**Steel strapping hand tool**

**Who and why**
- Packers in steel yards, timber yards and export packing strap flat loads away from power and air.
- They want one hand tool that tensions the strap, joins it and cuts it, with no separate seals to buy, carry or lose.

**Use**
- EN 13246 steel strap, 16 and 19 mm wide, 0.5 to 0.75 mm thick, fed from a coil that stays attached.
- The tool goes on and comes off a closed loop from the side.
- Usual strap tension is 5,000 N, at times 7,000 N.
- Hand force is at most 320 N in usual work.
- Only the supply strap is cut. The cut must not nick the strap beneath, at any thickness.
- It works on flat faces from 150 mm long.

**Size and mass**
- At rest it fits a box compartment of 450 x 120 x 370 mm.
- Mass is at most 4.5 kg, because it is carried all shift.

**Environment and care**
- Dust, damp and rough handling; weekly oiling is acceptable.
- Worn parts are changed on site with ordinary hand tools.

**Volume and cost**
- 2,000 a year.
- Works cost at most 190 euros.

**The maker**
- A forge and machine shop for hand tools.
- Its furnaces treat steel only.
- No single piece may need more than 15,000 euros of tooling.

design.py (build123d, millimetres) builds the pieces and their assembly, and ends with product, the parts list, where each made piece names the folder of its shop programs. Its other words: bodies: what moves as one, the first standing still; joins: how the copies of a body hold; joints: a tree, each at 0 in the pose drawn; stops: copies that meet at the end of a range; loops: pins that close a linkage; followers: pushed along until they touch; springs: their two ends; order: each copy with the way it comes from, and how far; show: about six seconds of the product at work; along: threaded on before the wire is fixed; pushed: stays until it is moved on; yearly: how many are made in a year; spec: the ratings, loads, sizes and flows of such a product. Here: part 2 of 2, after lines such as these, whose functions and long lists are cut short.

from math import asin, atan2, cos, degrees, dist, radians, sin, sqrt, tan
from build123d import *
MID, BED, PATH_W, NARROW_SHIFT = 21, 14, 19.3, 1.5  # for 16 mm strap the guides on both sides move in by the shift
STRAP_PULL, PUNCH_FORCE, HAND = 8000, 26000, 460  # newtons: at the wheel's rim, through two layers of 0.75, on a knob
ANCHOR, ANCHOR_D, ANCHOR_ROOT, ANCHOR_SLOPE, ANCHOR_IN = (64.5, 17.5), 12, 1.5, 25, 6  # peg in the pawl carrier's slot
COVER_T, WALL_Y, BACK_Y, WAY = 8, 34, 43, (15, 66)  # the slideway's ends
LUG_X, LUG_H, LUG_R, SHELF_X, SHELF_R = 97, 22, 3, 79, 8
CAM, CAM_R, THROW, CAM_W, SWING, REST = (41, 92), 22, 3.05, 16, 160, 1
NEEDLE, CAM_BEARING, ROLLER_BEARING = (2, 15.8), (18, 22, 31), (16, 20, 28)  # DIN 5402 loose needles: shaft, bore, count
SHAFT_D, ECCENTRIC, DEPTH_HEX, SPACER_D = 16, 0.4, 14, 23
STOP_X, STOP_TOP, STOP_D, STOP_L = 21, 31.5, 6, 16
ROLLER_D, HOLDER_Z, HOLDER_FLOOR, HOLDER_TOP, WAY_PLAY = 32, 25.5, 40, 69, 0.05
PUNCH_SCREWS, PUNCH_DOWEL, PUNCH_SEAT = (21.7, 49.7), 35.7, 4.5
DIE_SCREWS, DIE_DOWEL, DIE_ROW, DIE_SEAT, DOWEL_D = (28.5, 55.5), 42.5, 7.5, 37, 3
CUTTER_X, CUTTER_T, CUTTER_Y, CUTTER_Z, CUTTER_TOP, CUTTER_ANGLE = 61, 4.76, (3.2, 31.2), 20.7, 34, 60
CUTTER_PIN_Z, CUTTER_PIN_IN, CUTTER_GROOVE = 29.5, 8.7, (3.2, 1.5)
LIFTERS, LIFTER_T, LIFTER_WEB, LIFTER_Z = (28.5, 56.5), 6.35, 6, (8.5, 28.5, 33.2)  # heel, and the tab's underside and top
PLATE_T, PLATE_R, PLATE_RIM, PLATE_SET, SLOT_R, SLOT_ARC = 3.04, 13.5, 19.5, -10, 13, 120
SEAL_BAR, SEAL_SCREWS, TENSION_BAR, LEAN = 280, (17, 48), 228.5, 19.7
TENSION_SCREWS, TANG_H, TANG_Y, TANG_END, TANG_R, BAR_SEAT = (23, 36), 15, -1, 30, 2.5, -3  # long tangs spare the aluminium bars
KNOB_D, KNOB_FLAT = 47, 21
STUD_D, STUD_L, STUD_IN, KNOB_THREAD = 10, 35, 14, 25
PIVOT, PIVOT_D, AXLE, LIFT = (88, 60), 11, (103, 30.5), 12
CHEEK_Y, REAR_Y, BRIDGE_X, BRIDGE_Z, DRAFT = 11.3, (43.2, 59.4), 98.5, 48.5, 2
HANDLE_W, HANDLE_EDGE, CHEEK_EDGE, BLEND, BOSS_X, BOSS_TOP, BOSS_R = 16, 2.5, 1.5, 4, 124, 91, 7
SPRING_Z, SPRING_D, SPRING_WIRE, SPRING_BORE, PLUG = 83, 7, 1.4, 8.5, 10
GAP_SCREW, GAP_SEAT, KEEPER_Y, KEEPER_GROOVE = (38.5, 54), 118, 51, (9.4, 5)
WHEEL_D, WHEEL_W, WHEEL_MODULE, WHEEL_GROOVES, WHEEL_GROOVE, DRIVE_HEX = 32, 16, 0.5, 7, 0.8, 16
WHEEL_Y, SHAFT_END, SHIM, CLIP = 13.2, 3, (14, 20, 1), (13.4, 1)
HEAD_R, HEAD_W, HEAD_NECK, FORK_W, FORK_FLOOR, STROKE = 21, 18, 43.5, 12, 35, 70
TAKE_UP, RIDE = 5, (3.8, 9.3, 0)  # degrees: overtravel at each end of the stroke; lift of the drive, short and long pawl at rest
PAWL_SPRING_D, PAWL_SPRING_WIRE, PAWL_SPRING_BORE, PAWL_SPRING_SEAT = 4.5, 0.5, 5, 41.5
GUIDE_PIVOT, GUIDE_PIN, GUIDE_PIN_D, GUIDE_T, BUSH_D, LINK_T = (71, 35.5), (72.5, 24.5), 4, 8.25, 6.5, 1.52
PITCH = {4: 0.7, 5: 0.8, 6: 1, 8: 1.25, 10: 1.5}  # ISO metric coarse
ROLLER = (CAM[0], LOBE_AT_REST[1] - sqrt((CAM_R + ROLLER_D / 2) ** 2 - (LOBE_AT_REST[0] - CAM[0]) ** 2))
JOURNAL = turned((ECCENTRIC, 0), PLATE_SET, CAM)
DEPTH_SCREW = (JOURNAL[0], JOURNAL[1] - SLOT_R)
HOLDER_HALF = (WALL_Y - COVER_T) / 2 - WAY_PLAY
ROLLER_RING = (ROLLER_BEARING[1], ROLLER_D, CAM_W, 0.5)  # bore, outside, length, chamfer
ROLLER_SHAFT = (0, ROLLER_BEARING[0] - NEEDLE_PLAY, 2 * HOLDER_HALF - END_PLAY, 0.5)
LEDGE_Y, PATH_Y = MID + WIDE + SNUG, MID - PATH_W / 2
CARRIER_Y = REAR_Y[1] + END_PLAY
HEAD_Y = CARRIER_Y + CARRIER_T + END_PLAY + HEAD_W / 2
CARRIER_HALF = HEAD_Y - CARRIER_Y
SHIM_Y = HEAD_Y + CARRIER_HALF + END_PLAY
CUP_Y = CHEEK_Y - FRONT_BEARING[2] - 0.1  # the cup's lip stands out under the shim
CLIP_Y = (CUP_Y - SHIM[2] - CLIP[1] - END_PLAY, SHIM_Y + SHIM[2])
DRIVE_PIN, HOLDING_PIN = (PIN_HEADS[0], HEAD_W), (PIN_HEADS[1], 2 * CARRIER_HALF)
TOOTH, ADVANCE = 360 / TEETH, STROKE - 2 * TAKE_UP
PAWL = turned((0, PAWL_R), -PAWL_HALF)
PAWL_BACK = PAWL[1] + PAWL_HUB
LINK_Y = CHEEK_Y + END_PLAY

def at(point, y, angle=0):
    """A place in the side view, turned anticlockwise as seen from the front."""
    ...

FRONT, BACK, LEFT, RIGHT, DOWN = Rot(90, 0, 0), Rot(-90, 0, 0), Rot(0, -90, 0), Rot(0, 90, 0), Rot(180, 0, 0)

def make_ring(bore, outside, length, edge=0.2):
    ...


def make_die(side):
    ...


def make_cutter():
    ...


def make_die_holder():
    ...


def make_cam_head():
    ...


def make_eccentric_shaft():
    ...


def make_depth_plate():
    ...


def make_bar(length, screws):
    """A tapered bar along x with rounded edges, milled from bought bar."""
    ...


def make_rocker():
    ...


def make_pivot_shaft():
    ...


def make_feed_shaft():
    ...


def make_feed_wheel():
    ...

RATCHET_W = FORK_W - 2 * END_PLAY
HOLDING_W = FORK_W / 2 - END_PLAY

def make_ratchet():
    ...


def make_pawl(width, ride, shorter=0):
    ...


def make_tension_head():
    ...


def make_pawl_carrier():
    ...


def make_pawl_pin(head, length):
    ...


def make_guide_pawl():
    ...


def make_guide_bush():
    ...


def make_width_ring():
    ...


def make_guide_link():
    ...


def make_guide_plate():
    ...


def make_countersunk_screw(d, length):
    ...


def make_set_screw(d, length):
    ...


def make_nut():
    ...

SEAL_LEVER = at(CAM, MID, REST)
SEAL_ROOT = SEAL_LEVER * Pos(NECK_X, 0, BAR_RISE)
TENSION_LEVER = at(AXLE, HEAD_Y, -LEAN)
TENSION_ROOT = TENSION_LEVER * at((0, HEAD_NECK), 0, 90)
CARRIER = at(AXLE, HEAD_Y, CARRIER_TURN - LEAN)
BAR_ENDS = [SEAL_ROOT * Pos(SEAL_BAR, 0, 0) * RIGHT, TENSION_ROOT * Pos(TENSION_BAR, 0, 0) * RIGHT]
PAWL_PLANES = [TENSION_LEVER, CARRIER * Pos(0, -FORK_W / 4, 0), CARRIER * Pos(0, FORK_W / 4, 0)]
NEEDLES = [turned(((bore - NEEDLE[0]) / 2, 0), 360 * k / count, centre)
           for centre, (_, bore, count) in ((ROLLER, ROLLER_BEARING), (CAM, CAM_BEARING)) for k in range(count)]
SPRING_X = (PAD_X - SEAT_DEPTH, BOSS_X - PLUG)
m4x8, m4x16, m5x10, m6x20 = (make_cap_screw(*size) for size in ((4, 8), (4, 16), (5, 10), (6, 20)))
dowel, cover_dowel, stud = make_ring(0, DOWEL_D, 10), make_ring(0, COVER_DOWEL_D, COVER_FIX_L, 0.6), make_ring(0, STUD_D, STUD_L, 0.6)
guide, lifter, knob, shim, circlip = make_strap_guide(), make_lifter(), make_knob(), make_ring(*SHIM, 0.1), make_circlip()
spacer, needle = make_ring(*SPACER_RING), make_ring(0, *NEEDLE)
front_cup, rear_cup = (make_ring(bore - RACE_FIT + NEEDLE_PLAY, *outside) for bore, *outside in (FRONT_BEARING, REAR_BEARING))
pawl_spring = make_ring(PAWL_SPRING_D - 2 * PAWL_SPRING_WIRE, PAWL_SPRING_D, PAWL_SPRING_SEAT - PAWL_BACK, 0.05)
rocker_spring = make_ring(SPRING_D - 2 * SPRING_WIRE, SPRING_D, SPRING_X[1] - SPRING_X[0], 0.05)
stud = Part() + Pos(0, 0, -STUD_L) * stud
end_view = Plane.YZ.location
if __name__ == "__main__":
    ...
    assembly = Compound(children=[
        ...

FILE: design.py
        *[Pos(x, MID, PUNCH_SEAT) * DOWN * m4x8 for x in PUNCH_SCREWS],  # Punch screw
        Pos(PUNCH_DOWEL, MID, 2.5) * dowel,  # Punch dowel-1
        Pos(0, MID, 0) * make_die_holder(),  # Die holder-1
        Pos(0, MID, 0) * make_die(-1),  # Front die-1
        Pos(0, MID, 0) * make_die(1),  # Rear die-1
        *[Pos(x, MID + y, DIE_SEAT) * m4x16 for y in (-DIE_ROW, DIE_ROW) for x in DIE_SCREWS],  # Die screw
        *[Pos(DIE_DOWEL, MID + y, HOLDER_Z - 4.5) * dowel for y in (-DIE_ROW, DIE_ROW)],  # Die dowel
        Pos(CUTTER_X, 0, CUTTER_Z) * end_view * make_cutter(),  # Cutter-1
        Pos(CUTTER_X - CUTTER_PIN_IN, MID, CUTTER_PIN_Z) * RIGHT * make_ring(1.8, DOWEL_D, 10),  # Cutter pin-1
        *[Pos(x - LIFTER_T / 2, 0, 0) * end_view * lifter for x in LIFTERS],  # Lifter
        at(ROLLER, MID - CAM_W / 2) * BACK * make_ring(*ROLLER_RING),  # Roller-1
        *[at(p, MID - NEEDLE[1] / 2) * BACK * needle for p in NEEDLES],  # Needle roller
        at(ROLLER, MID - HOLDER_HALF + 0.1) * BACK * make_ring(*ROLLER_SHAFT),  # Roller shaft-1
        at(JOURNAL, 0, PLATE_SET) * BACK * make_eccentric_shaft(),  # Eccentric shaft-1
        *[at(CAM, y + 0.1) * BACK * spacer for y in (COVER_T, MID + CAM_W / 2)],  # Spacer ring
        at(JOURNAL, 0, PLATE_SET) * FRONT * make_depth_plate(),  # Depth plate-1
        at(DEPTH_SCREW, -PLATE_T) * FRONT * m4x8,  # Depth screw-1
        SEAL_LEVER * make_cam_head(),  # Cam head-1
        SEAL_LEVER * Pos(STOP_X, 0, STOP_TOP - STOP_L) * make_ring(3.6, STOP_D, STOP_L, 0.5),  # Stop pin-1
        SEAL_ROOT * make_bar(SEAL_BAR, SEAL_SCREWS),  # Sealing bar-1
        TENSION_ROOT * make_bar(TENSION_BAR, TENSION_SCREWS),  # Tension bar-1
        *[root * Pos(x, BAR_SEAT, 0) * FRONT * m5x10 for root, row in ((SEAL_ROOT, SEAL_SCREWS), (TENSION_ROOT, TENSION_SCREWS)) for x in row],  # Bar screw
        *[end * Pos(0, 0, STUD_L - STUD_IN) * stud for end in BAR_ENDS],  # Knob stud
        *[end * Pos(0, 0, KNOB_FLAT) * knob for end in BAR_ENDS],  # Knob
        Location() * make_rocker(),  # Rocker-1
        at(PIVOT, 0) * BACK * make_pivot_shaft(),  # Pivot shaft-1
        Pos(PIVOT[0] - KEEPER_GROOVE[0] / 2 - 8, KEEPER_Y, PIVOT[1]) * LEFT * make_set_screw(4, 8),  # Retention screw-1
        Pos(SPRING_X[0], MID, SPRING_Z) * RIGHT * rocker_spring,  # Rocker spring-1
        Pos(BOSS_X, MID, SPRING_Z) * RIGHT * make_set_screw(PLUG, PLUG),  # Spring plug-1
        Pos(LUG_X + 30, *GAP_SCREW) * RIGHT * make_set_screw(5, 30),  # Gap screw-1
        Pos(GAP_SEAT, *GAP_SCREW) * RIGHT * make_nut(),  # Lock nut-1
        at(AXLE, CUP_Y) * BACK * front_cup,  # Front bearing-1
        at(AXLE, REAR_Y[0] + 0.1) * BACK * rear_cup,  # Rear bearing-1
        at(AXLE, 0, TAKE_UP - LEAN) * BACK * make_feed_shaft(),  # Feed shaft-1
        at(AXLE, WHEEL_Y, TAKE_UP - LEAN) * BACK * make_feed_wheel(),  # Feed wheel-1
        *[at(AXLE, y) * BACK * shim for y in (CUP_Y - SHIM[2] - 0.1, SHIM_Y)],  # Shim washer
        *[at(AXLE, y) * BACK * circlip for y in CLIP_Y],  # Circlip
        at(AXLE, HEAD_Y + RATCHET_W / 2, TAKE_UP - LEAN) * FRONT * make_ratchet(),  # Ratchet wheel-1
        TENSION_LEVER * make_tension_head(),  # Tension head-1
        CARRIER * make_pawl_carrier(),  # Pawl carrier-1
        PAWL_PLANES[0] * at(PAWL, 0) * make_pawl(RATCHET_W, RIDE[0]),  # Drive pawl-1
        PAWL_PLANES[1] * at(PAWL, 0) * make_pawl(HOLDING_W, RIDE[1], TOOTH / 2),  # Short pawl-1
        PAWL_PLANES[2] * at(PAWL, 0) * make_pawl(HOLDING_W, RIDE[2]),  # Long pawl-1
        TENSION_LEVER * at(PAWL, HEAD_W / 2) * FRONT * make_pawl_pin(*DRIVE_PIN),  # Drive pawl pin-1
        CARRIER * at(PAWL, CARRIER_HALF) * FRONT * make_pawl_pin(*HOLDING_PIN),  # Holding pawl pin-1
        *[plane * Pos(0, 0, PAWL_BACK) * pawl_spring for plane in PAWL_PLANES],  # Pawl spring
        at(GUIDE_PIVOT, PATH_Y - GUIDE_T) * make_guide_pawl(),  # Guide pawl-1
        at(GUIDE_PIVOT, PATH_Y) * FRONT * make_width_ring(),  # Width ring-1
        at(GUIDE_PIN, WHEEL_Y - 0.1) * FRONT * make_ring(0, GUIDE_PIN_D, 10, 0.4),  # Link pin-1
        at(AXLE, LINK_Y + LINK_T) * FRONT * make_guide_link(),  # Guide link-1
        at(GUIDE_PIVOT, WHEEL_Y) * FRONT * make_guide_bush(),  # Guide bush-1
        at(GUIDE_PIVOT, PLATE_T) * FRONT * make_guide_plate(),  # Guide plate-1
        at(GUIDE_PIVOT, 0) * FRONT * make_countersunk_screw(4, 20),  # Guide plate screw-1
    ])

TOUGH, CASE, TOOL, HSS, CARBON = "alloy steel 42CrMo4", "case-hardening steel 16MnCr5", "tool steel O1", "high-speed steel M2", "steel C45"
BLACK, BRIGHT, BARE = "blackened steel", "chrome", "steel"
MADE = {
    "Frame": (TOUGH, BRIGHT), "Cover": (TOUGH, BRIGHT), "Gripper": (TOOL, BLACK), "Strap guide": (CARBON, BLACK),
    "Punch": (HSS, BARE), "Front die": (HSS, BARE), "Rear die": (HSS, BARE), "Cutter": (HSS, BARE),
    "Die holder": (TOUGH, BLACK), "Lifter": (CARBON, BLACK), "Roller": ("bearing steel 100Cr6", BARE),
    "Roller shaft": ("bearing steel 100Cr6", BARE), "Eccentric shaft": (CASE, BARE),
    "Spacer ring": ("free-cutting steel 11SMnPb30", BLACK), "Depth plate": (CARBON, BLACK), "Cam head": (CASE, BLACK),
    "Sealing bar": ("aluminium 6082-T6", "aluminium"), "Tension bar": ("aluminium 6082-T6", "aluminium"), "Knob": ("bakelite", "#f5282d plastic"),
    "Rocker": ("aluminium A356", "aluminium"), "Pivot shaft": (TOUGH, BLACK), "Rocker spring": ("spring steel", BARE),
    "Feed shaft": (CASE, BLACK), "Feed wheel": (TOOL, BLACK), "Ratchet wheel": (TOUGH, BLACK), "Tension head": (TOUGH, BLACK),
    "Pawl carrier": (TOUGH, BLACK), "Drive pawl": (TOOL, BLACK), "Short pawl": (TOOL, BLACK), "Long pawl": (TOOL, BLACK),
    "Drive pawl pin": (TOUGH, BLACK), "Holding pawl pin": (TOUGH, BLACK), "Pawl spring": ("spring steel", BARE),
    "Guide pawl": (TOUGH, BLACK), "Guide link": ("spring steel", BLACK), "Guide bush": ("free-cutting steel 11SMnPb30", BLACK),
    "Guide plate": ("mild steel S235", BRIGHT), "Width ring": ("spring steel", BLACK),
}
FASTENERS = {
    "Cover screw": "ISO4762 M6x20", "Large cover screw": "ISO4762 M8x25", "Guide screw": "ISO4762 M4x8", "Punch screw": "ISO4762 M4x8",
    "Depth screw": "ISO4762 M4x8", "Die screw": "ISO4762 M4x16", "Bar screw": "ISO4762 M5x10", "Guide plate screw": "ISO10642 M4x20",
    "Retention screw": "ISO4026 M4x8", "Spring plug": "ISO4026 M10x10", "Gap screw": "ISO4026 M5x30", "Lock nut": "ISO4032 M5",
    "Knob stud": "ROD M10x35", "Link pin": "ISO2338 4x10",
}
HARD_DOWELS = {"Cover dowel": "8x18", "Punch dowel": "3x10", "Die dowel": "3x10"}
CATALOGUE = {
    "Gripper pin": "spring pin ISO 8752 2.5x12", "Cutter pin": "spring pin ISO 8752 3x10", "Stop pin": "spring pin ISO 8752 6x16",
    "Shim washer": "shim washer DIN 988 14x20x1", "Circlip": "circlip DIN 471 14x1", "Needle roller": "needle roller DIN 5402 2x15.8",
    "Front bearing": "full complement needle bearing HN1412", "Rear bearing": "needle bearing HK2016",
}
X, Y, Z, NX, NY, NZ = [1, 0, 0], [0, 1, 0], [0, 0, 1], [-1, 0, 0], [0, -1, 0], [0, 0, -1]
PAWLS = [("drive pawl", "Drive pawl-1", "tension lever"), ("short pawl", "Short pawl-1", "carrier"), ("long pawl", "Long pawl-1", "carrier")]
SLOT_WAY = Vector(cos(radians(ANCHOR_SLOPE)), 0, sin(radians(ANCHOR_SLOPE)))


def copies(name, *numbers):
    return [f"{name}-{n}" for n in numbers]


def hinge(name, on, moves, place, **more):
    return {"name": name, "type": "hinge", "on": on, "moves": moves, "at": list(place.position), "axis": NY, **more}


def put(names, way, travel):
    return {"put": [names] if isinstance(names, str) else names, "from": list(way), "travel": travel}


def first(name):
    return {"put": [name]}


def bar_steps(bar, root, n):
    along = Plane(root).x_dir
    return [put(bar, NY, 20), put(copies("Bar screw", 2 * n - 1, 2 * n), NY, 20), put(f"Knob stud-{n}", along, 20), put(f"Knob-{n}", along, 30)]


ALL_NEEDLES = copies("Needle roller", *range(1, len(NEEDLES) + 1))
ROLLER_NEEDLES, CAM_NEEDLES = ALL_NEEDLES[:ROLLER_BEARING[2]], ALL_NEEDLES[ROLLER_BEARING[2]:]  # grease holds them until the shaft is in

product = {
    "name": "Manual sealless steel strapping tool",
    "yearly": 2000,
    "pieces": {
        **{name: {"folder": name.lower().replace(" ", "_"), "material": material, "finish": finish} for name, (material, finish) in MADE.items()},
        **{name: {"bought": size, "finish": BLACK} for name, size in FASTENERS.items()},
        **{name: {"bought": f"hardened dowel pin ISO 8734 {size}", "finish": BARE, "material": "bearing steel 100Cr6"} for name, size in HARD_DOWELS.items()},
        **{name: {"bought": size, "finish": BLACK, "material": "bearing steel 100Cr6" if "needle" in size else "spring steel"} for name, size in CATALOGUE.items()},
    },
    "bodies": {  # lifters, cutter, needles, roller shaft, link pin, rings and shims float, shut in, with the body that lists them
        "frame": ["Frame-1"],
        "depth screw": ["Depth screw-1"],
        "depth shaft": ["Eccentric shaft-1", "Depth plate-1", *copies("Spacer ring", 1, 2)],
        "sealing lever": ["Cam head-1", *CAM_NEEDLES, "Stop pin-1", "Sealing bar-1", *copies("Bar screw", 1, 2), "Knob stud-1", "Knob-1"],
        "ram": ["Die holder-1", "Front die-1", "Rear die-1", *copies("Die screw", 1, 2, 3, 4), *copies("Die dowel", 1, 2), "Cutter-1", "Cutter pin-1",
                *copies("Lifter", 1, 2), "Roller shaft-1"],
        "roller": ["Roller-1", *ROLLER_NEEDLES],
        "rocker": ["Rocker-1", "Pivot shaft-1", "Retention screw-1", "Spring plug-1", "Gap screw-1", "Lock nut-1", "Front bearing-1", "Rear bearing-1"],
        "carrier": ["Pawl carrier-1", "Holding pawl pin-1", *copies("Pawl spring", 2, 3)],
        "feed shaft": ["Feed shaft-1", "Feed wheel-1", "Ratchet wheel-1", *copies("Shim washer", 1, 2), *copies("Circlip", 1, 2)],
        "tension lever": ["Tension head-1", "Tension bar-1", *copies("Bar screw", 3, 4), "Knob stud-2", "Knob-2", "Drive pawl pin-1", "Pawl spring-1"],
        **{name: [copy] for name, copy, on in PAWLS},
        "guide pawl": ["Guide pawl-1", "Link pin-1"],
        "guide link": ["Guide link-1"],
    },
    "joins": [
        *[[pin, seat, "press"] for pin, seat in [
            ("Cover dowel-1", "Cover-1"), ("Cover dowel-2", "Cover-1"), ("Gripper pin-1", "Frame-1"), ("Punch dowel-1", "Frame-1"),
            ("Die dowel-1", "Die holder-1"), ("Die dowel-2", "Die holder-1"), ("Cutter pin-1", "Die holder-1"), ("Stop pin-1", "Cam head-1"),
            ("Front bearing-1", "Rocker-1"), ("Rear bearing-1", "Rocker-1"), ("Drive pawl pin-1", "Tension head-1"),
            ("Holding pawl pin-1", "Pawl carrier-1")]],
        *[[screw, seat, "glue"] for screw, seat in [  # threadlocker
            ("Spring plug-1", "Rocker-1"), ("Knob stud-1", "Sealing bar-1"), ("Knob stud-2", "Tension bar-1"),
            *zip(copies("Die screw", 1, 2, 3, 4), 2 * ["Front die-1"] + 2 * ["Rear die-1"]), ("Punch screw-1", "Punch-1"), ("Punch screw-2", "Punch-1")]],
        *[[clip, "Feed shaft-1", "snap"] for clip in copies("Circlip", 1, 2)],
    ],
    "joints": [  # gap screw, width ring and the two slotted strap guides are bench settings, and have no joint
        hinge("loosen", "frame", "depth screw", at(DEPTH_SCREW, 0), type="screw", pitch=PITCH[4], range=[0, 8 * 360], comes_out=True),
        hinge("depth", "frame", "depth shaft", at(JOURNAL, MID), range=[-SLOT_ARC / 2 - PLATE_SET, SLOT_ARC / 2 - PLATE_SET],
              after={"loosen": 180, "seal": SWING / 2}, holds_by=["Depth screw-1", "Depth plate-1"]),
        hinge("seal", "depth shaft", "sealing lever", SEAL_LEVER, range=[0, SWING], holds_by="hand"),
        {"name": "ram", "type": "slide", "on": "frame", "moves": "ram", "at": [ROLLER[0], MID, ROLLER[1]], "axis": NZ, "range": [-ECCENTRIC, 2 * THROW + ECCENTRIC]},
        hinge("roller", "ram", "roller", at(ROLLER, MID)),
        hinge("lift", "frame", "rocker", at(PIVOT, MID), range=[0, LIFT]),
        hinge("carrier", "rocker", "carrier", at(AXLE, CARRIER_Y), range=[-LIFT, 0]),
        hinge("feed", "carrier", "feed shaft", at(AXLE, MID)),
        hinge("tension", "carrier", "tension lever", TENSION_LEVER, range=[0, STROKE], holds_by="hand"),
        *[hinge(name, on, name, plane * at(PAWL, 0), range=[-13, ride]) for (name, copy, on), plane, ride in zip(PAWLS, PAWL_PLANES, RIDE)],
        hinge("guide", "frame", "guide pawl", at(GUIDE_PIVOT, COVER_T), range=[0, 35]),
        hinge("link", "rocker", "guide link", at(AXLE, LINK_Y), range=[-LIFT, 0]),
    ],
    "loops": [{"between": ["guide link", "guide pawl"], "at": [GUIDE_PIN[0], LINK_Y, GUIDE_PIN[1]], "axis": NY},
              {"between": ["carrier", "frame"], "type": "slot", "at": [ANCHOR[0], CARRIER_Y + ANCHOR_IN / 2, ANCHOR[1]], "axis": NY, "along": list(SLOT_WAY)}],
    "stops": [
        {"joint": "seal", "at": 0, "between": ["Cam head-1", "Cover-1"]},
        {"joint": "seal", "at": SWING, "between": ["Stop pin-1", "Cover-1"]},
        {"joint": "lift", "at": 0, "between": ["Gap screw-1", "Frame-1"]},
        {"joint": "lift", "at": LIFT, "between": ["Rocker-1", "Cover-1"]},
        {"joint": "tension", "at": 0, "between": ["Tension head-1", "Pawl carrier-1"]},
        {"joint": "tension", "at": STROKE, "between": ["Tension head-1", "Pawl carrier-1"]},
    ],
    "followers": [
        # No spring lifts the ram: the cam's pegs do, by its hooks, over the lever's last 20 degrees
        {"joint": "ram", "between": ["Roller-1", "Cam head-1"], "toward": -1},
        *[{"joint": name, "between": [copy, "Ratchet wheel-1"], "toward": 1} for name, copy, on in PAWLS],
        # A ratchet: the drive pawl pushes one way only, and the holding pawls block the other
        {"joint": "feed", "between": ["Ratchet wheel-1", "Drive pawl-1"], "pushed": True},
    ],
    "springs": [
        {"copy": "Rocker spring-1", "from": ["frame", [SPRING_X[0], MID, SPRING_Z]], "to": ["rocker", [SPRING_X[1], MID, SPRING_Z]]},
        *[{"copy": f"Pawl spring-{k + 1}", "from": [name, list((plane * Pos(0, 0, PAWL_BACK)).position)],
           "to": [on, list((plane * Pos(0, 0, PAWL_SPRING_SEAT)).position)]} for k, ((name, copy, on), plane) in enumerate(zip(PAWLS, PAWL_PLANES))],
    ],
    "order": [
        first("Frame-1"), put("Gripper-1", Z, 10), put("Gripper pin-1", X, 30), {"put": copies("Lifter", 1, 2), "path": [[0, 0, 0.8], [0, -40, 0]]},
        put("Punch dowel-1", NZ, 15), put("Punch-1", Z, 10), put(copies("Punch screw", 1, 2), NZ, 15),
        {"group": "roller", "steps": [first("Roller-1"), *[put(name, NY, 20) for name in ROLLER_NEEDLES]]},
        {"group": "ram", "steps": [
            first("Die holder-1"), put(copies("Die dowel", 1, 2), NZ, 10), put(["Front die-1", "Rear die-1"], NZ, 10),
            put(copies("Die screw", 1, 2, 3, 4), Z, 85), put("Cutter pin-1", X, 15),
            put("@roller", Z, 65), put("Roller shaft-1", NY, 30)]},
        {"group": "sealing lever", "steps": [
            first("Cam head-1"), put("Stop pin-1", Plane(SEAL_LEVER).z_dir, 20), *bar_steps("Sealing bar-1", SEAL_ROOT, 1),
            *[put(name, NY, 20) for name in CAM_NEEDLES], put("Eccentric shaft-1", NY, 50), put("Spacer ring-1", NY, 20), put("Spacer ring-2", Y, 20),
            put("@ram", NX, 70)]},
        put("@sealing lever", NY, 50),
        put("Cover-1", NY, 45), put(copies("Cover dowel", 1, 2), Y, 20), put([*copies("Cover screw", 1, 2, 3), "Large cover screw-1"], Y, 30),
        put("Depth plate-1", NY, 10), put("Depth screw-1", NY, 10),
        {"group": "carrier", "steps": [
            first("Pawl carrier-1"), put(copies("Pawl spring", 2, 3), -Plane(CARRIER).z_dir, 25),
            put("Short pawl-1", -Plane(CARRIER).z_dir, 20), put("Long pawl-1", -Plane(CARRIER).z_dir, 20), put("Holding pawl pin-1", Y, 30)]},
        {"group": "tension lever", "steps": [
            first("Tension head-1"), put("Pawl spring-1", -Plane(TENSION_LEVER).z_dir, 65), put("Drive pawl-1", -Plane(TENSION_LEVER).z_dir, 60),
            put("Drive pawl pin-1", Y, 20), put("Ratchet wheel-1", -Plane(TENSION_LEVER).z_dir, 45), *bar_steps("Tension bar-1", TENSION_ROOT, 2),
            put("@carrier", Plane(CARRIER).z_dir, 45)]},
        {"group": "tensioner", "steps": [
            first("Rocker-1"), put("Front bearing-1", NY, 15), put("Rear bearing-1", Y, 20), put("Gap screw-1", X, 30), put("Lock nut-1", X, 15),
            put("Guide link-1", NZ, 30), put("Feed wheel-1", NZ, 45), put("Feed shaft-1", Y, 70),
            put("Shim washer-1", NY, 5), put("Circlip-1", NY, 5), put("@tension lever", Y, 30),
            put("Shim washer-2", Y, 5), put("Circlip-2", Y, 5)]},
        {"put": ["@tensioner"], "path": [list(SLOT_WAY * 13), [60, 0, 0]]}, put("Pivot shaft-1", NY, 70), put("Retention screw-1", NX, 10),
        put("Rocker spring-1", X, 45), put("Spring plug-1", X, 15),
        {"group": "guide pawl", "steps": [first("Guide bush-1"), put("Width ring-1", NY, 15), put("Guide pawl-1", NY, 15)]},
        put("@guide pawl", NY, 15), put("Link pin-1", NY, 15), put("Cutter-1", NY, 35), put("Guide plate-1", NY, 10), put("Guide plate screw-1", NY, 25),
        put("Strap guide-1", NX, 10), put(copies("Guide screw", 1, 2), NX, 10), put("Strap guide-2", X, 10), put(copies("Guide screw", 3, 4), X, 10),
    ],
    "show": [
        {"move": {"lift": LIFT}, "seconds": 0.7}, {"move": {"lift": 0}, "seconds": 0.5},
        *[{"move": {"tension": angle, "feed": k * ADVANCE + feed}, "seconds": seconds}
          for k in (0, 1) for angle, feed, seconds in ((TAKE_UP, 0, 0.1), (STROKE, STROKE - TAKE_UP, 0.6), (0, ADVANCE, 0.5))],
        {"move": {"seal": SWING}, "seconds": 1.4}, {"move": {"seal": 0}, "seconds": 1.2},
    ],
    "spec": {
        "size": [400, 100, 330], "grams": 4500,
        "mates": [["Frame-1", "EN 13246 steel strap 19"]],  # it lies on the frame, between guide pawl and strap guides
        "work": [{"drive": "seal", "by": "arm", "out": "ram", "travel": 5.9, "newtons": PUNCH_FORCE},
                 {"drive": "tension", "by": "arm", "out": "feed", "travel": ADVANCE, "newtons": STRAP_PULL * WHEEL_D / 2}],
        "loads": [{"joint": "tension", "newtons": HAND}, {"joint": "seal", "newtons": HAND}, {"on": "Punch-1", "newtons": PUNCH_FORCE, "way": NZ}],
    },
}
